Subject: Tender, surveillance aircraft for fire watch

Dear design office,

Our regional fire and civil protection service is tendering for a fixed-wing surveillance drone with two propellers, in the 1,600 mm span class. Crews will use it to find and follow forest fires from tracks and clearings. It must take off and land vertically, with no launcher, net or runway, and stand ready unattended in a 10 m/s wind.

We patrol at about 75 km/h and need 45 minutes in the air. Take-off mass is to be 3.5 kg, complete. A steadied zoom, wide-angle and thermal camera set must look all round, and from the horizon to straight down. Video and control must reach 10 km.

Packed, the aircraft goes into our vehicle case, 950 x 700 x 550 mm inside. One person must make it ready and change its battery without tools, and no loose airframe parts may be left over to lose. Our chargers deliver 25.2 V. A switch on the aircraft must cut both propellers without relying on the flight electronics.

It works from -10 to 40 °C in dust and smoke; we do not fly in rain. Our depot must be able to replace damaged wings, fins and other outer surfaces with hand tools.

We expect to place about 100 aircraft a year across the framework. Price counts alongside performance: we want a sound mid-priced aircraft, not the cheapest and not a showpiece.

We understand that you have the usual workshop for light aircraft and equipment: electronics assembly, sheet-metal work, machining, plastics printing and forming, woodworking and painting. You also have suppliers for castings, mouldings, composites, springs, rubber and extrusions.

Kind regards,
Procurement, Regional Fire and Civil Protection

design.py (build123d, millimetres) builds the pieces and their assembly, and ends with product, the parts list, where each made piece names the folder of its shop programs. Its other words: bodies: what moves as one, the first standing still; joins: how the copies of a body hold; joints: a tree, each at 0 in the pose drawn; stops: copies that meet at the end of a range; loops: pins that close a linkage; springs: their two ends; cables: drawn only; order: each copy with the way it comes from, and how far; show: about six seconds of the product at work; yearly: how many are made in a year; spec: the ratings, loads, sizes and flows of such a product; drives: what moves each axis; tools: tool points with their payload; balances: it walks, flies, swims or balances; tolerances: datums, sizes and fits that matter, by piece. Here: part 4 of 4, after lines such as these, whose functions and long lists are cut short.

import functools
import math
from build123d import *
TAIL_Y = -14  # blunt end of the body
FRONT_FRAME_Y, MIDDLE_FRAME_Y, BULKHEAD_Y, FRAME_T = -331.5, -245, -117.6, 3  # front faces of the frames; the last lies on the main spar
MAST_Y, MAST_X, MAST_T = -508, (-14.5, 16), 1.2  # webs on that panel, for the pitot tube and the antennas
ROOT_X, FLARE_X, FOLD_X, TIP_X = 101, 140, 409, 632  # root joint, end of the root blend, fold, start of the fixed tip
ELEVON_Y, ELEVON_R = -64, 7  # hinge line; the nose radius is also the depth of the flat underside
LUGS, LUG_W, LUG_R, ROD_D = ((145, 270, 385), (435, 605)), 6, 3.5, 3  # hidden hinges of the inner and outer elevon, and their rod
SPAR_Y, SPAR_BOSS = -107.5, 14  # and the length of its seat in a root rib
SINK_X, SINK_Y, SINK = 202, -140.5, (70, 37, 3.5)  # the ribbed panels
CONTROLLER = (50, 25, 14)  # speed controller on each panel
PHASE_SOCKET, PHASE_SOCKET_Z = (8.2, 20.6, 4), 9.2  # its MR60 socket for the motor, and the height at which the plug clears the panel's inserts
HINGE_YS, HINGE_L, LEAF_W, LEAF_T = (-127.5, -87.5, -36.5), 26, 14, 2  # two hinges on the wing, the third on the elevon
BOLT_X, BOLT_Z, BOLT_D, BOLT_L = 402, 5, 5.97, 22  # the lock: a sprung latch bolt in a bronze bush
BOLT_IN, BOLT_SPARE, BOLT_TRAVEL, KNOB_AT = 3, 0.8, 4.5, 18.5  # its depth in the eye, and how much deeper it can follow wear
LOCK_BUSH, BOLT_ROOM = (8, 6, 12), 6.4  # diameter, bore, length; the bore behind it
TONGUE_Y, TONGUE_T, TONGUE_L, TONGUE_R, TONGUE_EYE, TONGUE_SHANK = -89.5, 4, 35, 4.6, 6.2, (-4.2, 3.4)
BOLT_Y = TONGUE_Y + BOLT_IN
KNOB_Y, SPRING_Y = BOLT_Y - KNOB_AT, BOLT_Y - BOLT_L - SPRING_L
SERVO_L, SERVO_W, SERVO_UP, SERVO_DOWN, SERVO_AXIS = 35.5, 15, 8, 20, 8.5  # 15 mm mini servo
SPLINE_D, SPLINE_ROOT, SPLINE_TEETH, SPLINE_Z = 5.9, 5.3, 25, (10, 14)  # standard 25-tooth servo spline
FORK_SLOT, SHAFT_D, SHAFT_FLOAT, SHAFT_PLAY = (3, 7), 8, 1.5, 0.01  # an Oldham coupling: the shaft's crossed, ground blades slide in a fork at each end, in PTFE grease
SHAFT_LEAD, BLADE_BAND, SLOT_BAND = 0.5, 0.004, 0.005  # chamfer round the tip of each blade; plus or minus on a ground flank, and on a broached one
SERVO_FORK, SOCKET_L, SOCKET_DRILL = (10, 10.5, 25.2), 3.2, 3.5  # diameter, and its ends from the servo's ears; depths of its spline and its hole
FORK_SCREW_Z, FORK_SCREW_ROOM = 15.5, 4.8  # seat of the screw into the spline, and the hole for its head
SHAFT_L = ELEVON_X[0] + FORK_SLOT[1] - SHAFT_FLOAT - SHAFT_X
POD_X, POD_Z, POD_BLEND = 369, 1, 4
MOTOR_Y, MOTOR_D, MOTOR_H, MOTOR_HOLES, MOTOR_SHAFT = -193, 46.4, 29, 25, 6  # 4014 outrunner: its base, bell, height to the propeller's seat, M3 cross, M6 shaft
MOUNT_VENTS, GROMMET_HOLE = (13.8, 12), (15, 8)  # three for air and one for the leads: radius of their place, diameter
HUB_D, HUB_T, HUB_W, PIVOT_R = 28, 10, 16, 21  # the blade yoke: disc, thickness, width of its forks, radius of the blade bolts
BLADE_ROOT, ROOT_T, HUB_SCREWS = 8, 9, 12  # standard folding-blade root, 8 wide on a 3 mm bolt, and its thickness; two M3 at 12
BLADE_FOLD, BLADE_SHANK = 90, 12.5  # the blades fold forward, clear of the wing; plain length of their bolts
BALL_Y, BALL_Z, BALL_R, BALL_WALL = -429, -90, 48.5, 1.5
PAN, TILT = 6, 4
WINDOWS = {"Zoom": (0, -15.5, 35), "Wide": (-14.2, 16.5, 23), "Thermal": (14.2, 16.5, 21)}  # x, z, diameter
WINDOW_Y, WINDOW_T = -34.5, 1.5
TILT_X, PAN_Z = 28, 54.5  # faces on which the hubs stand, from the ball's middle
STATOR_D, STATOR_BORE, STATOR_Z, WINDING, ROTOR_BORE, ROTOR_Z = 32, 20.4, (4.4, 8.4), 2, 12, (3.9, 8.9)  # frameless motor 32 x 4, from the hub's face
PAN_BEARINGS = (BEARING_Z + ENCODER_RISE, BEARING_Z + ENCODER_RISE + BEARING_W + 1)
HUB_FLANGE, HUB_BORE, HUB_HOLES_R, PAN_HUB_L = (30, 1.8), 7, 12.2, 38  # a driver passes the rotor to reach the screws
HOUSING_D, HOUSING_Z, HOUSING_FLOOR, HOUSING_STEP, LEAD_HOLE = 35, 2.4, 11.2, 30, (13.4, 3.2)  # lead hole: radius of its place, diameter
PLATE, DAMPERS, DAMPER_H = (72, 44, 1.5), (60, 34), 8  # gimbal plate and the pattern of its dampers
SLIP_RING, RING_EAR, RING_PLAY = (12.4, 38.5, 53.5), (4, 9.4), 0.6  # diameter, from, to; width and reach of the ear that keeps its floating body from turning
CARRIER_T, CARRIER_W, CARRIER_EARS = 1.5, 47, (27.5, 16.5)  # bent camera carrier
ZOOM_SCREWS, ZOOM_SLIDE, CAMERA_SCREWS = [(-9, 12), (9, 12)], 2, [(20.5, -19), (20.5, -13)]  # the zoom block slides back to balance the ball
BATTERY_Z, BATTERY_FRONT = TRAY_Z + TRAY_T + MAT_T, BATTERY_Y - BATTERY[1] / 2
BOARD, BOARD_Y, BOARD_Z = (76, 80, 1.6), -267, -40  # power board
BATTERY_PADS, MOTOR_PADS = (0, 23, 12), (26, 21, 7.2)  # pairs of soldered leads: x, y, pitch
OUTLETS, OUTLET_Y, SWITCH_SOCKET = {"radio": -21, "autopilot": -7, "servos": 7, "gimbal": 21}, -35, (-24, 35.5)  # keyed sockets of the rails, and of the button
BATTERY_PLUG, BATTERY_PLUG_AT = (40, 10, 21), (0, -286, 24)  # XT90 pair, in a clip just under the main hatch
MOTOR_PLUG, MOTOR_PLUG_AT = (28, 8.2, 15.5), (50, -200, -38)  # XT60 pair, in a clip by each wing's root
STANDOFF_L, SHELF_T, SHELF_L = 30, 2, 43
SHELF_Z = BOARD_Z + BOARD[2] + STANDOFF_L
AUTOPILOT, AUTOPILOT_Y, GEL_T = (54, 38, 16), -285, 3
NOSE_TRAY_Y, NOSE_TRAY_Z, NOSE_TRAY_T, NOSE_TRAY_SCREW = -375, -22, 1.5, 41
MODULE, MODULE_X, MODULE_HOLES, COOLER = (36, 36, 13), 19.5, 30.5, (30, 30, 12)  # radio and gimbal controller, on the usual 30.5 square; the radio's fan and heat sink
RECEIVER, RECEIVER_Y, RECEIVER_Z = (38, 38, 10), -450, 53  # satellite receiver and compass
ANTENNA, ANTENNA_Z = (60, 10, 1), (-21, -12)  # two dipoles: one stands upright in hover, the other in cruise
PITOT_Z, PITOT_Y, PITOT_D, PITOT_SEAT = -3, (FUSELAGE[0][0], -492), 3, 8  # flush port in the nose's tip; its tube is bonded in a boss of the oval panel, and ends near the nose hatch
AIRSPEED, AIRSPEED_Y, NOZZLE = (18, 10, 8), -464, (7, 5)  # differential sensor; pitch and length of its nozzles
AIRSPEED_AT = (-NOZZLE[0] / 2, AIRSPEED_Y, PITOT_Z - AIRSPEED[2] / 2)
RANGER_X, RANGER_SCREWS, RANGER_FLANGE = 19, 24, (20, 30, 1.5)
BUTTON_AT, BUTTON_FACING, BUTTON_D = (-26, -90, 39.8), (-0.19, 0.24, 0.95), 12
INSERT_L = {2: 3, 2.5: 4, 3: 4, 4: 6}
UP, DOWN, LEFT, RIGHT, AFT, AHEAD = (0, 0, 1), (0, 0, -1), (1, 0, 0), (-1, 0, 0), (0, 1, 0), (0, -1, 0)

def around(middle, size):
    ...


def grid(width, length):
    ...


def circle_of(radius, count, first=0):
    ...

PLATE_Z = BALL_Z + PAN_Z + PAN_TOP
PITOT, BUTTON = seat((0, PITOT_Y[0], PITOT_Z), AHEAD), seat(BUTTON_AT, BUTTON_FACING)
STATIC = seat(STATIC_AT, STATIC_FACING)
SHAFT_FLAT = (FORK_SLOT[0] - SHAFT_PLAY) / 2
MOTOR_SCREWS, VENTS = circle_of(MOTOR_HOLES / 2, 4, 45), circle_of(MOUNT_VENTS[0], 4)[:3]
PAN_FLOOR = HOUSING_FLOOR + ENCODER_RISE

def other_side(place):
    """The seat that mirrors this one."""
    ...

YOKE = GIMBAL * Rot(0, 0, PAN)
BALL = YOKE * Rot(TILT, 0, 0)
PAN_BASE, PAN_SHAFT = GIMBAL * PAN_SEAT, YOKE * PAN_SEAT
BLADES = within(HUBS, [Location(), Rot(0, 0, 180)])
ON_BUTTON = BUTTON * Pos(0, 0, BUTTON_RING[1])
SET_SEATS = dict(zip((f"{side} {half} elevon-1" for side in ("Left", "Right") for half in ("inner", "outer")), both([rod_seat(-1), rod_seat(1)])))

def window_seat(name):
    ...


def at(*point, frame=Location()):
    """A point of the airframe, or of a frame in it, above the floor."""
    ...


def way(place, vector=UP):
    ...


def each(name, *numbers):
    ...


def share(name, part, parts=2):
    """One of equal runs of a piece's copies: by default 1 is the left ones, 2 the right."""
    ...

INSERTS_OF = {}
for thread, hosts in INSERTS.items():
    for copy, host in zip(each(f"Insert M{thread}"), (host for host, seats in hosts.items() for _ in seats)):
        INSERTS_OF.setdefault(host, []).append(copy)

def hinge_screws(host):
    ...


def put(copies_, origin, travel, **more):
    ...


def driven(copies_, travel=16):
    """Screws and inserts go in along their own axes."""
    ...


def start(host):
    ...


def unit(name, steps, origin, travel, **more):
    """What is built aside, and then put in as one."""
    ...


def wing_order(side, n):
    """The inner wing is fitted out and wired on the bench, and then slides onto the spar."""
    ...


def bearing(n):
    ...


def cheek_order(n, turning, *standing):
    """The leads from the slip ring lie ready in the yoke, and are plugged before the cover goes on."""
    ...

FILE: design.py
def hatch_order(name, *numbers):
    return [{"put": [f"{name}-1"]}, *driven(each("Hatch screw", *numbers)), put(each("Hatch washer", *numbers), DOWN, 6)]


BALL_UP, BALL_AFT = way(BALL), way(BALL, AFT)
BALL_ORDER = [
    *start("Ball front-1"), put([f"{name} window-1" for name in WINDOWS], way(BALL, AHEAD), 8),
    *unit("cameras", [{"put": ["Camera carrier-1"]}, put(["Wide camera-1", "Thermal camera-1", "Camera board-1"], BALL_UP, 30), put("Zoom camera-1", way(BALL, DOWN), 10), *driven(each("Camera screw")),
                      put("Trim weight-1", BALL_UP, 30), *driven(each("Trim screw"))], BALL_AFT, 65),
    *driven(each("Carrier screw")), put("Ball cap-1", BALL_AFT, 10), *driven(each("Cap screw"))]
GIMBAL_ORDER = [
    *start("Gimbal yoke-1"), *unit("pan shaft", [{"put": ["Pan hub-1"]}, *(put(f"{name}-1", UP, 36) for name in ("Gimbal rotor", "Encoder spacer", "Encoder ring"))], UP, 8), *driven(share("Hub screw", 1, 3), 42),
    *unit("pan drive", [{"put": ["Pan housing-1"]}, put(each("Lead bush", 3, 4), UP, 12), put(bearing(3), DOWN, 30), put(bearing(4), UP, 8), put("Encoder reader-1", DOWN, 26), put("Gimbal stator-1", DOWN, 12)], UP, 40),
    put("Wave washer-3", UP, 6), put("Circlip-1", UP, 6), put(["Slip ring body-1", "Slip ring rotor-1"], UP, 8),
    *unit("ball", BALL_ORDER, DOWN, 90), *cheek_order(1, "Gimbal rotor-2", "Gimbal stator-2"), *cheek_order(2, "Encoder ring-2", "Encoder reader-2", "Balance ring-1")]
ORDER = [
    {"put": ["Belly shell-1"]}, *unit("radome", [{"put": ["Nose panel-1"]}, *driven(each("Antenna"), 8)], UP, 90), put("Pitot tube-1", AHEAD, 105), put("Static port-1", way(STATIC, DOWN), 12),
    *unit("skeleton", [*start("Left joiner-1"), put(["Front frame-1", "Middle frame-1"], RIGHT, 10), *unit("right joiner", start("Right joiner-1"), RIGHT, 10)], UP, 70),
    *unit("keel", start("Keel-1"), UP, 110), put("Bulkhead-1", UP, 70), put("Battery pad-1", AHEAD, 5),
    *unit("cradle", [*start("Gimbal cradle-1"), put("Airspeed sensor-1", UP, 10)], UP, 70), {"put": ["Pitot hose-1", "Static hose-1"], "in_place": "threaded"},
    *unit("tail", [*start("Tail frame-1"), put("Rangefinder-1", AFT, 25), *driven(each("Sensor screw"))], UP, 100),
    *unit("left root", start("Left root rib-1"), UP, 40), *unit("right root", start("Right root rib-1"), UP, 40), put(each("Damper", 1, 2, 3, 4), UP, 40),
    *unit("back", [{"put": ["Back shell-1"]}, *unit("nose ledge", start("Nose hatch frame-1"), DOWN, 70), *unit("main ledge", start("Main hatch frame-1"), DOWN, 70),
                   put("Button ring-1", way(BUTTON), 5), put("Arming button-1", way(BUTTON), 30), put("Button nut-1", way(BUTTON, DOWN), 25)], UP, 80),
    put("Main spar-1", LEFT, 510), put("Fin spar-1", UP, 180), *wing_order("Left", 1), *wing_order("Right", 2),
    *unit("gimbal", GIMBAL_ORDER, DOWN, 100), put("Gimbal plate-1", UP, 80), put("Slip ring cap-1", UP, 80), *driven(each("Pan screw") + each("Damper screw"), 80),
    put("Canard spar-1", LEFT, 305), put("Left canard-1", LEFT, 135), put("Right canard-1", RIGHT, 135), *driven(each("Root screw", 2, 4)),
    *unit("lower fin", start("Fin-1"), DOWN, 80), *unit("upper fin", start("Fin-2"), UP, 80), put("Fin plate-1", LEFT, 8), put("Fin plate-2", RIGHT, 8), *driven(each("Fin screw")),
    put("Power board-1", UP, 110), *driven(each("Standoff") + each("Board screw"), 110),
    *({"put": [f"Motor plug-{n}"], "path": [[0, 0, 24], [-s * 25, 0, 0], [0, 0, 85]]} for n, s in ((1, 1), (2, -1))),
    put("Autopilot shelf-1", UP, 80), put("Gel pad-1", UP, 80), put("Autopilot-1", UP, 80),
    *unit("nose tray", [{"put": ["Nose tray-1"]}, put(["Gimbal controller-1", "Radio-1"], UP, 10), *driven(each("Module screw")), put("Radio cooler-1", UP, 10)], UP, 90), *driven(each("Shelf screw"), 90),
    put("Battery tray-1", UP, 90), *driven(each("Tray screw"), 90), put("Battery mat-1", UP, 90), put("Battery-1", UP, 90), {"put": each("Battery strap"), "in_place": "wound"}, put("Battery plug-1", UP, 45),
    *unit("nose hatch", [*hatch_order("Nose hatch", 1, 2), put("Receiver-1", DOWN, 20)], UP, 25), *unit("main hatch", hatch_order("Main hatch", 3, 4), UP, 15),
    {"put": ["Hatch cord-1"], "in_place": "threaded"}]

GREY, BLACK, CARBON = "#9fa9b1 paint", "black plastic", "#232424 plastic"


def made(name, material, finish, **more):
    return {name: {"folder": name.lower().replace(" ", "_"), "material": material, "finish": finish, **more}}


def bought(name, what, material, finish, grams, **more):
    return {name: {"bought": what, "material": material, "finish": finish, "grams": grams, **more}}


def thread(d, start_, end, male=False):
    return {"male": male, "d": d, "pitch": {2: 0.4, 2.5: 0.45, 3: 0.5, 6: 1, 12: 0.75}[d], "from": list(start_), "to": list(end)}


MOTOR = "brushless outrunner motor 4014, 540 KV, 25.2 V 35 A, shaft M6"
SERVO_UNIT = "mini servo 15 mm, digital, metal gears 300:1, ball-raced, 7.4 V 2 A, 1 N m"
GIMBAL_MOTOR = "frameless gimbal motor 32 x 4, bore 12, 12 V 0.7 A, 0.03 N m"
ENCODER = "magnetic ring encoder 20, bore 12, absolute 14 bit, pulse-width output, 5 V"
BUTTON_UNIT = "panel push button 12 mm, latching, flush, 30 V 2 A"
SLIP_RING_UNIT = "capsule slip ring 12.4 with torque ear, 8 ways of 2 A and one coaxial way of 50 ohm, 3 GHz"
MODULE_THREADS = [thread(2, (x, y, 0), (x, y, 5)) for x, y in grid(MODULE_HOLES, MODULE_HOLES)]
SINTERED = ["Tail frame", "Nose panel", "Nose hatch", "Main hatch", "Fin", "Servo mount",
          *(f"{side} {name}" for side in ("Left", "Right") for name in ("root rib", "inner wing", "outer wing", "inner elevon", "outer elevon", "canard"))]
SCREWS = {"Hinge screw": "ISO10642 M2.5x6", "Fin screw": "ISO7380 M4x8", "Lock knob": "ISO4762 M3x10", "Servo screw": "ISO4762 M2x5", "Tail screw": "ISO7380 M3x6", "Fork screw": "ISO4762 M2.5x6",
          "Sink screw": "ISO10642 M2x6", "Motor screw": "ISO4762 M3x6", "Mount screw": "ISO10642 M3x8", "Root screw": "ISO10642 M3x8", "Yoke screw": "ISO4762 M3x14", "Hub screw": "ISO10642 M2x5",
          "Cheek screw": "ISO10642 M2x6", "Pan screw": "ISO4762 M2x6", "Damper screw": "ISO7380 M3x5", "Camera screw": "ISO4762 M2x5", "Carrier screw": "ISO4762 M2x5", "Cap screw": "ISO4762 M2x8",
          "Tray screw": "ISO10642 M3x6", "Shelf screw": "ISO7380 M3x6", "Module screw": "ISO4762 M2x6", "Board screw": "ISO7380 M3x6", "Trim screw": "ISO4762 M2x5",
          "Set screw": "ISO4026 M2x5", "Sensor screw": "ISO4762 M2x5"}
PIECES = {name: entry for piece in [
    *(made(name, "PC-ABS", GREY) for name in ("Belly shell", "Back shell")),
    *(made(name, "PA12", GREY) for name in SINTERED),
    *(made(name, "PA12", "#adb2b7 paint") for name in ("Gimbal yoke", "Cheek cover", "Ball front")),
    made("Ball cap", "aluminium 6061-T6", "#adb2b7 paint"),
    *(made(name, "PA12", "#8d9196 plastic") for name in ("Left joiner", "Right joiner", "Keel", "Gimbal cradle", "Nose hatch frame", "Main hatch frame", "Slip ring cap", "Battery tray")),
    *(made(name, "aluminium 6061-T6", "#9fa9b1 anodised aluminium") for name in ("Eye leaf", "Fork leaf")),
    *(made(name, "aluminium 6061-T6", "clear anodised aluminium") for name in (
        "End rib", "Left lock tongue", "Right lock tongue", "Gimbal plate", "Motor mount", "Pan housing", "Tilt housing", "Servo fork", "Elevon fork")),
    *(made(name, "aluminium 7075-T6", "aluminium") for name in ("Pan hub", "Tilt hub")),
    *(made(name, "aluminium 5052-H32", "aluminium") for name in ("Camera carrier", "Nose tray")),
    *(made(name, "stainless steel 304", "stainless steel") for name in ("Trim weight", "Balance ring", "Lock spring")),
    made("Fin plate", "aluminium 6061-T6", "#8b9097 paint"),
    made("Heat sink", "aluminium 6061-T6", "#7c8086 anodised aluminium"),
    made("Blade yoke", "aluminium 6061-T6", "#3c3f40 anodised aluminium"),
    made("Spinner", "aluminium 6061-T6", "#404343 anodised aluminium"),
    *(made(name, "stainless steel 303", "stainless steel") for name in ("Lock bolt", "Drive shaft")),
    *(made(name, "plywood", "plywood") for name in ("Front frame", "Middle frame", "Bulkhead", "Autopilot shelf")),
    *(made(name, "foam", "black foam") for name in ("Battery pad", "Battery mat")),
    made("Power board", "FR4", "green"),
    bought("Main spar", "carbon tube 14 x 12 x 786", "carbon fibre", CARBON, 50),
    bought("Outer spar", "carbon tube 10 x 8 x 222", "carbon fibre", CARBON, 10),
    bought("Canard spar", "carbon tube 6 x 4 x 400", "carbon fibre", CARBON, 10),
    bought("Fin spar", "carbon tube 10 x 8 x 240", "carbon fibre", CARBON, 10.5),
    bought("Inner rod", "carbon rod 3 x 267", "carbon fibre", CARBON, 2.9),
    bought("Outer rod", "carbon rod 3 x 207", "carbon fibre", CARBON, 2.3),
    bought("Left blade", "carbon folding propeller blade 13.4 x 8, left hand, root 8 x 3", "carbon fibre", CARBON, 9),
    bought("Right blade", "carbon folding propeller blade 13.4 x 8, right hand, root 8 x 3", "carbon fibre", CARBON, 9),
    bought("Blade bolt", "folding-propeller bolt M3 x 16, countersunk, class 12.9, plain shank 12.5", "alloy steel", "blackened steel", 1, threads=[thread(3, (0, 0, -BLADE_SHANK), (0, 0, -HUB_W), True)]),
    bought("Lock bush", "sintered bronze bush 6 x 8 x 12", "sintered bronze", "bronze", 1.8),
    bought("Hinge pin", "coiled spring pin ISO 8750 2.5 x 26", "stainless spring steel 301", "stainless steel", 0.6),
    bought("Wave washer", "wave spring washer 12.6 x 10 x 0.2, 15 N", "spring steel", "bright steel", 0.07, flexible=True),
    bought("Blade spring", "wave spring washer 7 x 3.2 x 0.12, 15 N", "stainless spring steel 301", "stainless steel", 0.03, flexible=True),
    bought("Encoder spacer", "nylon tube 14 x 12 x 8", "PA6", "white plastic", 0.4),
    bought("Hatch screw", "knurled thumb screw DIN 464 M3 x 6, with collar and nylon patch", "aluminium", "black anodised aluminium", 1.2, threads=[thread(3, (0, 0, 0), (0, 0, -6), True)]),
    bought("Hatch washer", "nylon push-on retaining washer for M3, 6 x 0.5", "PA6", "white plastic", 0.01),
    bought("Hatch cord", "braided polyester cord 2 x 190", "fabric", "black fabric", 0.6, flexible=True),
    bought("Motor base", MOTOR, "aluminium 7075", "black anodised aluminium", 18, threads=[thread(3, (x, y, 0), (x, y, 4)) for x, y in MOTOR_SCREWS]),
    bought("Motor stator", MOTOR, "copper on silicon steel", "copper", 70),
    bought("Motor bell", MOTOR, "aluminium and steel", "#9aa2a9 anodised aluminium", 62, threads=[
        thread(6, (0, 0, MOTOR_H + HUB_T), (0, 0, MOTOR_H + HUB_T + 11), True), *(thread(3, (x, 0, MOTOR_H), (x, 0, MOTOR_H - 5.5)) for x in around(0, HUB_SCREWS))]),
    bought("Grommet", "rubber grommet for a hole of 8 in a wall of 2.5, bore 5.8", "rubber", "black rubber", 0.2),
    bought("Speed controller", "brushless speed controller 50 A, 25.2 V, sensorless, with MR60 motor socket", "FR4 and aluminium", BLACK, 28),
    bought("Servo case", SERVO_UNIT, "aluminium", "black anodised aluminium", 36),
    bought("Servo output", SERVO_UNIT, "stainless steel", "stainless steel", 2, threads=[thread(2.5, (0, 0, SPLINE_Z[1]), (0, 0, SPLINE_Z[1] - 6))]),
    bought("Gimbal stator", GIMBAL_MOTOR, "copper on silicon steel", "copper", 19),
    bought("Gimbal rotor", GIMBAL_MOTOR, "steel ring with neodymium magnets", "nickel", 7),
    bought("Encoder ring", ENCODER, "bonded ferrite", BLACK, 3),
    bought("Encoder reader", ENCODER, "FR4", "green", 1.2),
    bought("Slip ring body", SLIP_RING_UNIT, "plastic", BLACK, 4),
    bought("Slip ring rotor", SLIP_RING_UNIT, "plastic and brass", "brass", 2),
    bought("Lead bush", "nylon tube 3 x 2.2 x 4", "PA6", "white plastic", 0.02),
    bought("Cheek bush", "nylon tube 6 x 5 x 1.5", "PA6", "white plastic", 0.02),
    bought("Damper", "silicone damper 8 x 8, M3 stud and tapped hole", "silicone", "#2f6fb5 rubber", 1.2, threads=[thread(3, (0, 0, 0), (0, 0, -4), True), thread(3, (0, 0, DAMPER_H), (0, 0, 3))]),
    bought("Circlip", "shaft circlip DIN 471 10 x 1, groove 9.6 x 1.1", "spring steel", "blackened spring steel", 0.43, flexible=True),
    bought("Zoom camera", "zoom camera block 10x, MIPI video and serial control, 12 V 2.5 W", "aluminium and glass", BLACK, 58, threads=[thread(2, (x, y, 0), (x, y, -4.5)) for x, y in ZOOM_SCREWS]),
    *(bought(f"{name} camera", what, "aluminium and glass", BLACK, grams, threads=[thread(2, (s * x, y, CARRIER_T), (s * x, y, CARRIER_T + 4.5)) for x, y in CAMERA_SCREWS])
      for name, what, grams, s in (("Wide", "wide-angle camera module, MIPI, 5 V 1 W", 11, -1), ("Thermal", "thermal camera core 640 x 512, MIPI, 5 V 1 W", 18, 1))),
    bought("Camera board", "camera interface module: three MIPI inputs, inertial sensor, GMSL2 serialiser for one coaxial line, 12 V 1 W", "FR4", "green", 3),
    bought("Zoom window", "coated glass window 35 x 1.5", "glass", "#3b2c7c plastic", 3.6),
    bought("Wide window", "coated glass window 23 x 1.5", "glass", "#43408f plastic", 1.6),
    bought("Thermal window", "germanium window 21 x 1.5", "germanium", "#373d3d plastic", 2.8),
    bought("Battery", "lithium-ion battery pack 6S4P, 22.2 V 12 Ah, 80 A, with fuse, protection board, thermistor, lifting loop and XT90 lead", "lithium cells", "#27476e plastic", 1150),
    bought("Battery strap", "hook-and-loop strap 16 x 400, with buckle", "fabric", "black fabric", 4.5),
    bought("Battery plug", "XT90-S anti-spark cable socket and plug, 90 A", "PA6 and brass", "yellow plastic", 15),  # each socket is drawn as one with its plug
    bought("Motor plug", "XT60 cable socket and plug, 60 A", "PA6 and brass", "yellow plastic", 7),
    bought("Standoff", "hexagon standoff M3 x 30, male-female, aluminium", "aluminium", "aluminium", 1.9, threads=[thread(3, (0, 0, 0), (0, 0, -6), True), thread(3, (0, 0, STANDOFF_L), (0, 0, STANDOFF_L - 7))]),
    bought("Gel pad", "self-adhesive damping foam pad 50 x 34 x 3", "foam", "#d9d9d2 foam", 1),
    bought("Autopilot", "flight controller board (autopilot) with gyroscopes, accelerometers and barometer, 5 V 2.5 W", "plastic and FR4", "#30343a plastic", 36),
    bought("Gimbal controller", "two-axis brushless gimbal controller with GMSL2 input and video encoder, 12 V 3 W", "aluminium and FR4", "black anodised aluminium", 18, threads=MODULE_THREADS),
    bought("Radio", "video and telemetry radio module with two antenna ports and a fan output, 7 to 28 V, 5 W", "aluminium and FR4", "aluminium", 26, threads=MODULE_THREADS),
    bought("Radio cooler", "heat sink 30 x 30 with fan, 5 V 0.5 W, 4 K/W, on thermal tape", "aluminium and plastic", "black anodised aluminium", 12),
    bought("Antenna", "flat dipole antenna 2.4 GHz, omnidirectional, self-adhesive", "FR4", BLACK, 1.2),
    bought("Receiver", "satellite receiver module with compass, 5 V 0.5 W", "plastic and ceramic", BLACK, 18),
    bought("Airspeed sensor", "differential pressure sensor, 5 V", "plastic and FR4", BLACK, 3),
    bought("Pitot tube", "glass-fibre tube 3 x 2 x 102", "glass fibre", BLACK, 0.8),
    bought("Static port", "flush static port with flange and 3 mm nozzle", "aluminium", "aluminium", 0.3),
    bought("Pitot hose", "silicone hose 4.5 x 2.5, 27 long", "silicone", "white rubber", 0.4, flexible=True),
    bought("Static hose", "silicone hose 4.5 x 2.5, 70 long", "silicone", "white rubber", 0.9, flexible=True),
    bought("Rangefinder", "laser height sensor, 5 V 0.5 W", "plastic", BLACK, 8),
    bought("Arming button", BUTTON_UNIT, "stainless steel 304", "stainless steel", 5.8, threads=[thread(BUTTON_D, (0, 0, 0), (0, 0, -12), True)]),  # its cap is drawn as one with it
    bought("Button nut", "panel nut M12 x 0.75, 14 across flats", "nickel brass", "nickel", 1.1, threads=[thread(BUTTON_D, (0, 0, 0), (0, 0, -3))]),
    bought("Button ring", "rubber ring 12 x 14 x 1.5", "rubber", "black rubber", 0.1),
    {"Blade washer": {"bought": "NYLON M3"}, "Bearing inner": {"bought": "BEARING 6800"}, "Bearing outer": {"bought": "BEARING 6800"}},
    {f"Insert M{d}": {"bought": f"INSERT M{d}x{length}"} for d, length in INSERT_L.items()},
    {name: {"bought": what, "finish": "blackened steel"} for name, what in SCREWS.items()}] for name, entry in piece.items()}

HALVES = ["Belly shell-1", "Back shell-1"]
FOLD_RANGE = 170  # until the outer wing lies on the pod
BODIES, JOINTS, JOINS, STOPS, LOOPS, SPRINGS, DRIVES = {"frame": ["Belly shell-1"]}, [], [], [], [], [], []
for Side, n, s in (("Left", 1, 1), ("Right", 2, -1)):
    side, first = Side.lower(), 3 * n - 2
    root, inner, outer, inner_elevon, outer_elevon = (f"{Side} {name}-1" for name in ("root rib", "inner wing", "outer wing", "inner elevon", "outer elevon"))
    tongue = f"{Side} lock tongue-1"
    BODIES |= {
        f"{side} propeller": [f"Motor bell-{n}", f"Blade yoke-{n}", f"Spinner-{n}", *(copy for name in ("Blade bolt", "Blade washer", "Blade spring", "Yoke screw") for copy in share(name, n))],
        **{f"{side} blade {k}": [f"{Side} blade-{k}"] for k in (1, 2)},
        f"{side} elevon": [inner_elevon, *INSERTS_OF[inner_elevon], *hinge_screws(inner_elevon), f"Eye leaf-{first + 2}", f"Set screw-{2 * n - 1}",
                           *(f"{name}-{n}" for name in ("Inner rod", "Elevon fork", "Drive shaft", "Servo fork", "Fork screw", "Servo output"))],
        f"{side} outer wing": [outer, *INSERTS_OF[outer], *hinge_screws(outer), *each("Fork leaf", first, first + 1), *each("Hinge pin", first, first + 1), f"Outer spar-{n}", tongue, f"End rib-{2 * n}"],
        f"{side} outer elevon": [outer_elevon, *INSERTS_OF[outer_elevon], *hinge_screws(outer_elevon), f"Fork leaf-{first + 2}", f"Hinge pin-{first + 2}", f"Outer rod-{n}", f"Set screw-{2 * n}"],
        f"{side} lock": [f"Lock bolt-{n}", f"Lock knob-{n}"]}
    JOINTS += [
        {"name": f"{side} propeller", "type": "hinge", "on": "frame", "moves": f"{side} propeller", "at": at(s * POD_X, MOTOR_Y, POD_Z), "axis": [0, s, 0]},
        {"name": f"{side} elevon", "type": "hinge", "on": "frame", "moves": f"{side} elevon", "at": at(s * LUGS[0][1], ELEVON_Y, 0), "axis": [1, 0, 0], "range": [-30, 30]},
        {"name": f"{side} lock", "type": "slide", "on": "frame", "moves": f"{side} lock", "at": at(s * BOLT_X, TONGUE_Y - LOCK_BUSH[2] / 2, BOLT_Z), "axis": [0, -1, 0], "range": [0, BOLT_TRAVEL]},
        {"name": f"{side} fold", "type": "hinge", "on": "frame", "moves": f"{side} outer wing", "at": at(s * FOLD_X, SPAR_Y, -ELEVON_R), "axis": [0, s, 0], "range": [0, FOLD_RANGE],
         "after": {f"{side} lock": BOLT_TRAVEL}, "holds_by": [f"Lock bolt-{n}", tongue], "lifted": True},  # folded as it stands on its tail
        {"name": f"{side} outer elevon", "type": "hinge", "on": f"{side} outer wing", "moves": f"{side} outer elevon", "at": at(s * sum(LUGS[1]) / 2, ELEVON_Y, 0), "axis": [1, 0, 0]}]  # the third hinge gives it the inner half's range
    for k, place in enumerate(BLADES[2 * n - 2:2 * n], 1):
        blade_ = f"{side} blade {k}"
        JOINTS.append({"name": blade_, "type": "hinge", "on": f"{side} propeller", "moves": blade_, "at": at(PIVOT_R, 0, HUB_T / 2, frame=place), "axis": way(place, AHEAD), "range": [0, BLADE_FOLD],
                       "holds_by": [f"Blade spring-{2 * n - 2 + k}", *BODIES[blade_]]})
        STOPS += [{"joint": blade_, "at": end, "between": [*BODIES[blade_], f"Blade yoke-{n}"]} for end in (0, BLADE_FOLD)]
    LOOPS.append({"between": [f"{side} elevon", f"{side} outer elevon"], "at": at(s * FOLD_X, HINGE_YS[2], -ELEVON_R), "axis": [0, 1, 0]})
    STOPS += [{"joint": f"{side} lock", "at": 0, "between": [f"Lock bolt-{n}", tongue]}, {"joint": f"{side} lock", "at": BOLT_TRAVEL, "between": [f"Lock knob-{n}", inner]}]
    STOPS += [{"joint": f"{side} fold", "at": 0, "between": each("End rib", 2 * n - 1, 2 * n)}, {"joint": f"{side} fold", "at": FOLD_RANGE, "between": [outer, inner]}]
    SPRINGS.append({"copy": f"Lock spring-{n}", "from": ["frame", at(s * BOLT_X, SPRING_Y, BOLT_Z)], "to": [f"{side} lock", at(s * BOLT_X, BOLT_Y - BOLT_L, BOLT_Z)]})
    DRIVES += [{"joint": f"{side} propeller", "by": [f"Motor stator-{n}", f"Motor bell-{n}"], "rated": 0.45, "peak": 0.6, "speed": 54000},
               {"joint": f"{side} elevon", "by": [f"Servo case-{n}", f"Servo output-{n}"], "rated": 0.35, "peak": 1.0, "speed": 500}]
    JOINS += [[a, b, "glue"] for a, b in (
        (root, "Main spar-1"), *((piece, shell) for piece in (root, f"{Side} joiner-1") for shell in HALVES), (f"End rib-{2 * n - 1}", inner), (f"End rib-{2 * n}", outer),
        (f"Outer spar-{n}", outer),  # in the collar at the fold alone; it slides in the others
        (tongue, outer), (f"Lock bush-{n}", inner), (f"Elevon fork-{n}", inner_elevon), (f"Speed controller-{n}", f"Heat sink-{n}"))]
    JOINS += [[screw, host, "glue"] for screws, host in (  # removable threadlocker
        ([f"Spinner-{n}", *share("Yoke screw", n)], f"Motor bell-{n}"), (share("Blade bolt", n), f"Blade yoke-{n}"), (share("Motor screw", n), f"Motor base-{n}"),
        (share("Mount screw", n), f"Motor mount-{n}"), ([f"Lock knob-{n}"], f"Lock bolt-{n}"), ([f"Fork screw-{n}"], f"Servo output-{n}")) for screw in screws]
    JOINS += [[f"Grommet-{n}", f"Motor mount-{n}", "snap"], [f"Motor plug-{n}", "Keel-1", "snap"], [f"Battery strap-{n}", "Battery-1", "tie"], [f"Battery strap-{n}", "Battery tray-1", "tie"]]
BODIES["yoke"] = ["Gimbal yoke-1", *INSERTS_OF["Gimbal yoke-1"], "Pan hub-1", *share("Hub screw", 1, 3), "Gimbal rotor-1", "Encoder ring-1", "Encoder spacer-1", "Wave washer-3", "Circlip-1", "Slip ring rotor-1", *each("Bearing inner", 3, 4),
                  *each("Tilt housing", 1, 2), *each("Cheek cover", 1, 2), *each("Cheek screw"), *each("Bearing outer", 1, 2), "Gimbal stator-2", "Encoder reader-2", "Balance ring-1", *each("Lead bush", 1, 2), *each("Cheek bush")]
BODIES["ball"] = ["Ball front-1", *INSERTS_OF["Ball front-1"], "Ball cap-1", *each("Cap screw"), "Camera carrier-1", *each("Carrier screw"), *each("Camera screw"), "Camera board-1", "Trim weight-1", *each("Trim screw"), *each("Wave washer", 1, 2),
                  *(f"{name} {part}-1" for name in WINDOWS for part in ("camera", "window")), *each("Tilt hub", 1, 2), *each("Hub screw")[3:], *each("Bearing inner", 1, 2), "Gimbal rotor-2", "Encoder ring-2"]
JOINTS += [{"name": "pan", "type": "hinge", "on": "frame", "moves": "yoke", "at": at(0, 0, PAN_BEARINGS[1], frame=PAN_BASE), "axis": [0, 0, 1]},
           {"name": "tilt", "type": "hinge", "on": "yoke", "moves": "ball", "at": at(0, BALL_Y, BALL_Z), "axis": way(YOKE, LEFT), "range": [-20 - TILT, 110 - TILT]}]
DRIVES += [{"joint": joint, "by": [f"Gimbal stator-{n}", f"Gimbal rotor-{n}"], "rated": 0.03, "peak": 0.085, "speed": 120} for n, joint in ((1, "pan"), (2, "tilt"))]
JOINS += [[a, b, "glue"] for a, b in (  # antennas, receiver, airspeed sensor, cooler, autopilot, camera board and pads are on adhesive tape that peels off
    HALVES, *((f"{name}-1", shell) for name in ("Front frame", "Middle frame", "Bulkhead", "Tail frame") for shell in HALVES),
    *((f"{name}-1", HALVES[0]) for name in ("Nose panel", "Keel", "Gimbal cradle", "Static port")), *((f"{name}-1", HALVES[1]) for name in ("Nose hatch frame", "Main hatch frame")),
    ("Fin spar-1", "Tail frame-1"), *((copy, "Nose panel-1") for copy in (*each("Antenna"), "Pitot tube-1")), ("Receiver-1", "Nose hatch-1"), ("Airspeed sensor-1", "Gimbal cradle-1"), ("Radio cooler-1", "Radio-1"),
    ("Battery pad-1", "Bulkhead-1"), ("Battery mat-1", "Battery tray-1"), ("Gel pad-1", "Autopilot shelf-1"), ("Autopilot-1", "Gel pad-1"), ("Camera board-1", "Camera carrier-1"),
    ("Gimbal stator-1", "Pan housing-1"), ("Encoder reader-1", "Pan housing-1"), ("Gimbal rotor-1", "Pan hub-1"), ("Encoder ring-1", "Pan hub-1"), ("Slip ring rotor-1", "Pan hub-1"),
    ("Gimbal stator-2", "Tilt housing-1"), ("Encoder reader-2", "Tilt housing-2"), ("Balance ring-1", "Tilt housing-2"), ("Gimbal rotor-2", "Tilt hub-1"), ("Encoder ring-2", "Tilt hub-2"),
    *((f"{name} bush-{n}", f"Tilt housing-{n}") for name in ("Lead", "Cheek") for n in (1, 2)), *((bush, "Pan housing-1") for bush in each("Lead bush", 3, 4)),
    *((f"Bearing inner-{n}", shaft) for n, shaft in enumerate(("Tilt hub-1", "Tilt hub-2", "Pan hub-1", "Pan hub-1"), 1)), *((f"{name} window-1", "Ball front-1") for name in WINDOWS))]
JOINS += [[screw, INSERTS_OF[host][0], "glue"] for screw, host in zip(each("Set screw"), SET_SEATS)]  # removable threadlocker
JOINS += [[copy, host, "press"] for host, held in INSERTS_OF.items() for copy in held]  # knurled, and melted in
JOINS += [["Hatch cord-1", host, "tie"] for host in ("Main hatch-1", "Main hatch frame-1")]
JOINS += [["Battery plug-1", "Battery tray-1", "snap"], *([f"{name} hose-1", end, "press"] for name, stub in (("Pitot", "Pitot tube-1"), ("Static", "Static port-1")) for end in (stub, "Airspeed sensor-1")),
          *([f"Hinge pin-{k}", f"Fork leaf-{k}", "press"] for k in range(1, 7)), *([f"Hatch washer-{k}", f"Hatch screw-{k}", "press"] for k in range(1, 5)),
          *([f"Bearing outer-{n}", housing, "press"] for n, housing in enumerate(("Tilt housing-1", "Tilt housing-2", "Pan housing-1", "Pan housing-1"), 1))]


def heading_at(a, b, c):
    """The direction of a wire at b, between a and c; a run along an axis stays straight."""
    runs = (b - a).normalized(), (c - b).normalized()
    return next((run for run in runs if max(map(abs, run)) > 0.9999), runs[0] * (c - b).length + runs[1] * (b - a).length)


def loom(d, colours, first, points, last, across=UP, side=1, frame=Location(), on=("frame",)):
    """A bundle of wires through points, from one direction to another; side -1 mirrors them. The last points ride on the last bodies of on."""
    points = [Vector(side * x, y, z) for x, y, z in points]
    first, last, across = (Vector(side * x, y, z) for x, y, z in (first, last, across))
    bends = map(heading_at, points, points[1:], points[2:])
    bodies = [on[0]] * (len(points) - len(on)) + list(on)
    wires = [{"d": d, "finish": f"{colour} rubber", "through": []} for colour in colours.split()]
    lay = circle_of((d + 0.1) / 2 / math.sin(math.pi / len(wires)), len(wires)) if wires[1:] else [(0, 0)]
    for body, point, heading in zip(bodies, points, (v.normalized() for v in (first, *bends, last))):
        across = (across - heading * across.dot(heading)).normalized()
        for wire, (u, v) in zip(wires, lay):
            wire["through"].append([body, at(*(point + across * u + heading.cross(across) * v), frame=frame), way(frame, tuple(heading))])
    return wires


def outlet(name):
    return OUTLETS[name], BOARD_Y + OUTLET_Y, BOARD_Z + BOARD[2] + 6


def pilot_side(row, y):
    """A socket in the autopilot's side; row 0 is the lower."""
    return AUTOPILOT[0] / 2 - 3, AUTOPILOT_Y + y, SHELF_Z + SHELF_T + GEL_T + (4.5, 11.5)[row]


def pilot_front(x):
    return x, AUTOPILOT_Y - AUTOPILOT[1] / 2 + 3, SHELF_Z + SHELF_T + GEL_T + 9


def module_port(x, end, out=-3):
    """A socket of the left module on the nose tray, or a point before it; end 1 is the rear."""
    return MODULE_X + x, NOSE_TRAY_Y + end * (MODULE[1] / 2 + out), NOSE_TRAY_Z + NOSE_TRAY_T + 9


def down_the_yoke(y):
    """From the slip ring's rotor along the yoke's groove to the room under a cheek's cover."""
    groove = [(z, y, x) for x, z in (circle_of(BALL_R + 3.1, 1, angle)[0] for angle in (6.5, 14, 26, 38, 45))]
    return [(0.8, y, PAN_Z + PAN_HUB_L - 5), (0.8, y, PAN_Z + 1.6), (2.2, y, 52.7), *groove, (39.6, y, 31.8), (40.3, y, 26), (42.8, y, 21.5), (45.1, y, 17.5)]


def into_cheek(y, depth):
    return [(44.4, y / 2, 14.4), (41.6, 0, LEAD_HOLE[0]), (TILT_X + depth, 0, LEAD_HOLE[0])]


def out_of_pan_drive(side, depth):
    return [(side * x, BALL_Y, z) for x, z in ((LEAD_HOLE[0], BALL_Z + PAN_Z + depth), (LEAD_HOLE[0], PLATE_Z + 0.1), (15.2, PLATE_Z + 4.1), (19.5, PLATE_Z + 6.3))]


def through_trunnion(y):
    """From the slip ring's rotor down the yoke, under a cheek's cover and through the hub to the camera board."""
    return [*down_the_yoke(y), (45.1, y, 4.6), (44, y / 2, 1.3), (41, 0, 0), (27, 0, 0), (19, 0.6, 1.8), (9, 1, CARRIER_T + 2.25)]


def on_pad(pads, pole):
    """The soldered end of a heavy lead; pole 0 is plus."""
    x, y, pitch = pads
    return x, BOARD_Y + around(y, pitch)[pole], BOARD_Z + BOARD[2]


# Rails, all from the power board. The fused battery feeds it through its XT90 plug, a current shunt and the main switch: four MOSFETs with a soft start, worked by the latching button on the back.
#   25.2 V, 70 A: each speed controller by an XT60 plug and two 14 AWG silicone wires (16 A in hover, 35 A for seconds); each propeller motor by three 16 AWG phase wires and an MR60 plug from its controller.
#   25.2 V, fuse 1 A: the radio, and from it its fan and both antennas.
#   7.4 V, 5 A, fuse 4 A: the autopilot's servo rail; each elevon servo (2 A stalled), with its own potentiometer, by a three-core lead from the autopilot.
#   5 V, 3 A, fuse 2 A: the autopilot, with two more cores for the battery's current and voltage; from it the satellite receiver, the airspeed sensor and the height sensor.
#   12 V, 5 A, fuse 5 A: the gimbal controller, which drives the pan motor (2 A peak) and reads its encoder directly, and reaches through the slip ring the tilt motor (3 ways),
#   the tilt encoder (3) and the camera board (2 for power; the coaxial way for video, inertial data and control). Each camera has a power pair and a ribbon for video and control from that board.
# The button cuts every drive without the autopilot; the radio's stop command stops the speed controllers' signals. No drive has a brake.
# The small signal plugs, and those under the cheeks' covers, are not drawn
ESC_IN, ESC_OUT = around(SINK_X, CONTROLLER[0])
PHASE_Z, LEAD_Z = PHASE_SOCKET_Z - ELEVON_R, POD_Z - GROMMET_HOLE[0]
BUTTON_FOOT = tuple(other_side(ON_BUTTON * Pos(0, 0, -22)).position)
LOW_WAY = [(48, -235, -12), (49, -180, -13), (50, BULKHEAD_Y, -16)]
FOUR_CORE = "red black white yellow"
CABLES = []
for pole, colour in enumerate(("red", "black")):
    x, y, z = BATTERY_PLUG[0] / 2, BATTERY_PLUG_AT[1], BATTERY_PLUG_AT[2] + (16, 5)[pole]
    pad = on_pad(BATTERY_PADS, pole)
    CABLES += [  # both pairs are long enough to lift the plug out of the hatch
        *loom(4, colour, (1, -0.6, 0), [(4, BATTERY_FRONT, z - 12), (20, -263, z - 12), (38, -262, z - 10), (46.5, -265.5, z - 7.5), (50, -274, z - 5), (46.5, -282.5, z - 2.5), (38, y, z), (x, y, z)], RIGHT),
        *loom(4, colour, UP, [pad, (4, pad[1], -29), (14, pad[1], -24.5), (34, pad[1] - 2, -24), (47 + 9 * pole, pad[1] - 9, -15), (52 + 9 * pole, -268 + 6 * pole, 6 - 2 * pole), (48 + 4 * pole, -280, z - 8), (34, y, z), (x, y, z)],
              RIGHT, AFT, -1)]
    for s in (1, -1):
        (x, y, z), pad = MOTOR_PLUG_AT, on_pad(MOTOR_PADS, pole)
        z += (11.4, 4.2)[pole]
        CABLES += loom(3, colour, UP, [pad, (29.5, pad[1] + 1, -31), (39 - pole, pad[1] + 5, -28), (x - 1.5, -232 + 5 * pole, z + 1.5 * pole), (x, y - MOTOR_PLUG[0] / 2, z)], AFT, LEFT, s)
for s, module_name, rail, cores, socket_x in ((1, "gimbal", "servos", (1.5, "red black"), 6), (-1, "radio", "autopilot", (1.1, FOUR_CORE), -6)):
    x, y, z = MOTOR_PLUG_AT
    CABLES += [
        *loom(3, "red black", AFT, [(x, y + MOTOR_PLUG[0] / 2, z + 7.8), (53, -174, -28), (64, -165, -16), (80, -166, -1), (ROOT_X, -166, 3), (150, -149, 1.5), (ESC_IN, SINK_Y - 5, -2.6)], LEFT, UP, s),
        *loom(2.6, "black blue yellow", LEFT, [(ESC_OUT - PHASE_SOCKET[2], SINK_Y, PHASE_Z), (ESC_OUT + 2, SINK_Y, PHASE_Z), (252, -141, 1.5), (320, -143, 2), (344, -149, 1.5), (366, -155, 3), (381, -165, 5), (379, -174, -6), (POD_X + 1, -182, LEAD_Z + 1), (POD_X, -189, LEAD_Z),
                                               (POD_X, MOTOR_Y - 4.6, LEAD_Z)], AHEAD, UP, s),  # with slack to turn the motor and draw it out
        *loom(1.1, "white black", LEFT, [pilot_side(1, 10), (33, -274.5, 8), (41, -266, 9), (44, -243, 10), (58, -205, 8), (79, -165, 6), (ROOT_X, -152, 3), (150, -137, 1.5), (ESC_IN, SINK_Y + 6, -2.6)], LEFT, UP, s),
        *loom(1.3, "orange red brown", LEFT, [pilot_side(1, 0), (33, -284.5, 8.6), (42, -273, 13), (44, -250, 18), (48, -180, 18), (50, BULKHEAD_Y, 17), (46, -103, 16), (28, -98, 15), (16, -84, 10), (24, -88, -3), (38, -94, -3),
                                              (45, -86, 0), (45, ELEVON_Y - SERVO_AXIS, 0)], AFT, UP, s),  # with slack to draw the servo out
        *loom(*cores, UP, [outlet(rail), (7 * s, -305, -23), (7 * s, -314, -14), (socket_x, -318.3, -5), (socket_x, -315.5, 2.5), (socket_x, -308, 5.8), pilot_front(socket_x)], AFT, RIGHT),
        *loom(1.5, "red black", UP, [(s * outlet(module_name)[0], *outlet(module_name)[1:]), (21, -305, -24), (21, -314, -18), (20, -338, -12), module_port(0, 1)], AHEAD, (-s, 0, 0), s),
        *loom(1.1, "white black", AHEAD, [pilot_front(18), (18.5, -310, 5.4), (23, -328, -1), module_port(10, 1, 8), module_port(10, 1)], AHEAD, LEFT, s)]
CABLES += [
    *loom(1.1, "blue white", AFT, [module_port(-10, 1), module_port(-10, 1, 3), (6.7, -347.3, -11.5), (0, -344.5, -11.5), (-6.7, -347.3, -11.5), module_port(-29, 1, 3), module_port(-29, 1)], AHEAD),  # video
    *loom(1.1, FOUR_CORE, LEFT, [pilot_side(1, -10), (32.5, -295.5, 8.4), (41, -306, 10), (48, -335, 8), (48, -370, 12), (26, -386, 16), (6, -392, 30), (0, -406, 44), (0, -420, RECEIVER_Z - 6),
                                 (0, RECEIVER_Y + 16, RECEIVER_Z - 6)], AHEAD, UP, -1),  # with slack to lift the hatch
    *loom(1.1, FOUR_CORE, LEFT, [pilot_side(1, -10), (32.5, -295.5, 8.4), (41, -306, 11), (46, -340, 14), (46, -420, 10), (40, -452, 4), (24, AIRSPEED_Y, -2), (10, AIRSPEED_Y, PITOT_Z),
                                 (AIRSPEED_AT[0] + AIRSPEED[0] / 2 - 3, AIRSPEED_Y, PITOT_Z)], RIGHT),

    *loom(1.4, "brown", AHEAD, [module_port(10, -1), (30.5, -398, -11.5), (42, -412, -13), (44, -450, -18), (32, -485, -23), (22, -510, -21), (21, -524, -21), (ANTENNA[2] - MAST_X[0], MAST_Y - 25, ANTENNA_Z[0])], (-1, -1, 0), UP, -1),
    *loom(1.4, "brown", AHEAD, [module_port(0, -1), (20.5, -398, -11.8), (36, -404, -16), (42, -420, -20), (41, -455, -23), (18, -482, -19), (-7, -494, -13), (6 - MAST_X[1], MAST_Y + ANTENNA[2], ANTENNA_Z[1])], AHEAD, UP, -1),
    *loom(0.6, "red black", AHEAD, [module_port(-10, -1), module_port(-10, -1, 2), (9.5, -399, -6), (9.5, -395, 1), (9.5, NOSE_TRAY_Y - COOLER[1] / 2, 2)], AFT, LEFT, -1),  # fan
    *loom(1.1, FOUR_CORE, LEFT, [pilot_side(0, 0), (34, -285, 1), (43, -276, -3), *LOW_WAY, (42, -102, -15), (25, -70, -8), (RANGER_X, TAIL_Y - 26, 0), (RANGER_X, TAIL_Y - 17, 0)], AFT),
    *loom(1.1, "black white", UP, [(-SWITCH_SOCKET[0], BOARD_Y + SWITCH_SOCKET[1], BOARD_Z + BOARD[2] + 6), (27, -231, -26), (36, -230, -23), (45, -222, -17), *LOW_WAY[1:], (45, -103, -13), (31, -99, -5), (22, -97, 8), BUTTON_FOOT],
          (-BUTTON_FACING[0], *BUTTON_FACING[1:]), LEFT, -1),
    *loom(0.6, "black blue yellow", UP, [*out_of_pan_drive(1, STATOR_Z[1] + WINDING), (27, -423, -0.5), (27, -409, -1.5), (29, -402, -7), module_port(10, -1, 3), module_port(10, -1)], AFT, AFT),
    *loom(0.6, "red black white", UP, [*out_of_pan_drive(-1, PAN_FLOOR), (-24, -422, -0.5), (-20, -409, -2), (-7, -403.5, -8), (10, -403.5, -14), (17.5, -401, -12.5), module_port(0, -1, 3), module_port(0, -1)], AFT, LEFT),
    *loom(0.6, "black blue yellow red black white orange brown grey", AHEAD, [module_port(-10, -1), module_port(-10, -1, 1), (10, -398, -7), (11, -398.3, 1), (14, -405, 11), (19, -418, 22), (16, -423, 29.5), (8.5, -426, 32), (2.2, -428.2, 28),
                                                                              (0, BALL_Y, 21), (0, BALL_Y, BALL_Z + PAN_Z + SLIP_RING[2])], DOWN, LEFT),
    *loom(0.6, "black blue yellow", DOWN, down_the_yoke(0.4) + into_cheek(0.4, STATOR_Z[1] + WINDING), RIGHT, LEFT, -1, YOKE, ["yoke"]),
    *loom(0.6, "orange brown", DOWN, through_trunnion(-0.9), RIGHT, LEFT, -1, YOKE, ["yoke", "ball", "ball"]),
    *loom(0.6, "red black white", DOWN, down_the_yoke(0.5) + into_cheek(0.5, HOUSING_FLOOR), RIGHT, LEFT, 1, YOKE, ["yoke"]),
    *loom(0.8, "grey", DOWN, through_trunnion(-0.9), RIGHT, LEFT, 1, YOKE, ["yoke", "ball", "ball"])]  # coaxial
for s, d, colours in ((1, 0.6, "red black"), (-1, 0.3, "orange")):  # the zoom block's power, and its ribbon
    CABLES += loom(d, colours, RIGHT, [(-12, -2.3, 3.5), (-17, -2.3, 2.8), (-20.5, -2.3, -2), (-19.5, -2.3, -5.7), (-16, -2.3, -7.5)], LEFT, AFT, s, BALL, ["ball"])
    for side in (1, -1):  # the same for each small camera
        CABLES += loom(d, colours, UP, [(8.5 + 2 * s, -3, CARRIER_T + 4.5), (8.5 + 2 * s, -4.5, 11), (8.5 + 2 * s, -10, 13.5)], AHEAD, LEFT, side, BALL, ["ball"])

FLANKS = {  # of the elevon couplings: their band, and a point on each
    "Drive shaft": (BLADE_BAND, [point for s in (1, -1) for point in ((0, s * SHAFT_FLAT, FORK_SLOT[1] / 2), (s * SHAFT_FLAT, 0, SHAFT_L - FORK_SLOT[1] / 2))]),
    "Servo fork": (SLOT_BAND, [((FORK_SCREW_ROOM + SERVO_FORK[0]) / 4, s * FORK_SLOT[0] / 2, SERVO_FORK[2] - FORK_SLOT[1] / 2) for s in (1, -1)]),
    "Elevon fork": (SLOT_BAND, [(s * FORK_SLOT[0] / 2, 0, -FORK_SLOT[1] / 2) for s in (1, -1)])}
TOLERANCES = {name: {"features": [{"at": list(point), "place": band} for point in points]} for name, (band, points) in FLANKS.items()}

product = {
    "name": "Twin-propeller tail-sitting camera aircraft, span 1600",
    "yearly": 100,
    "pieces": PIECES,
    "bodies": BODIES,
    "joins": JOINS,
    "joints": JOINTS,
    "stops": STOPS,
    "loops": LOOPS,
    "springs": SPRINGS,
    "drives": DRIVES,
    "tools": [{"on": "Zoom window-1", "at": at(0, 0, WINDOW_T, frame=window_seat("Zoom")), "payload_kg": 0}],
    "tolerances": TOLERANCES,
    "cables": CABLES,
    "order": ORDER,
    "balances": True,
    "show": [
        {"move": {"left propeller": 720, "right propeller": 720, "left elevon": 30, "right elevon": 30, "tilt": 45}, "seconds": 1.5, "steady": True},
        {"move": {"left propeller": 1440, "right propeller": 1440, "left elevon": -30, "right elevon": -30, "pan": 90}, "seconds": 1.5, "steady": True},
        {"move": {"left propeller": 2160, "right propeller": 2160, "left elevon": 25, "right elevon": -25, "pan": -60, "tilt": 86}, "seconds": 1.5, "steady": True},
        {"move": {"left propeller": 2880, "right propeller": 2880, "left elevon": 0, "right elevon": 0, "pan": 0, "tilt": 0}, "seconds": 1.5, "steady": True}],
    "spec": {"grams": 3500, "size": [1600, 594, 468], "volts": 25.2},
}
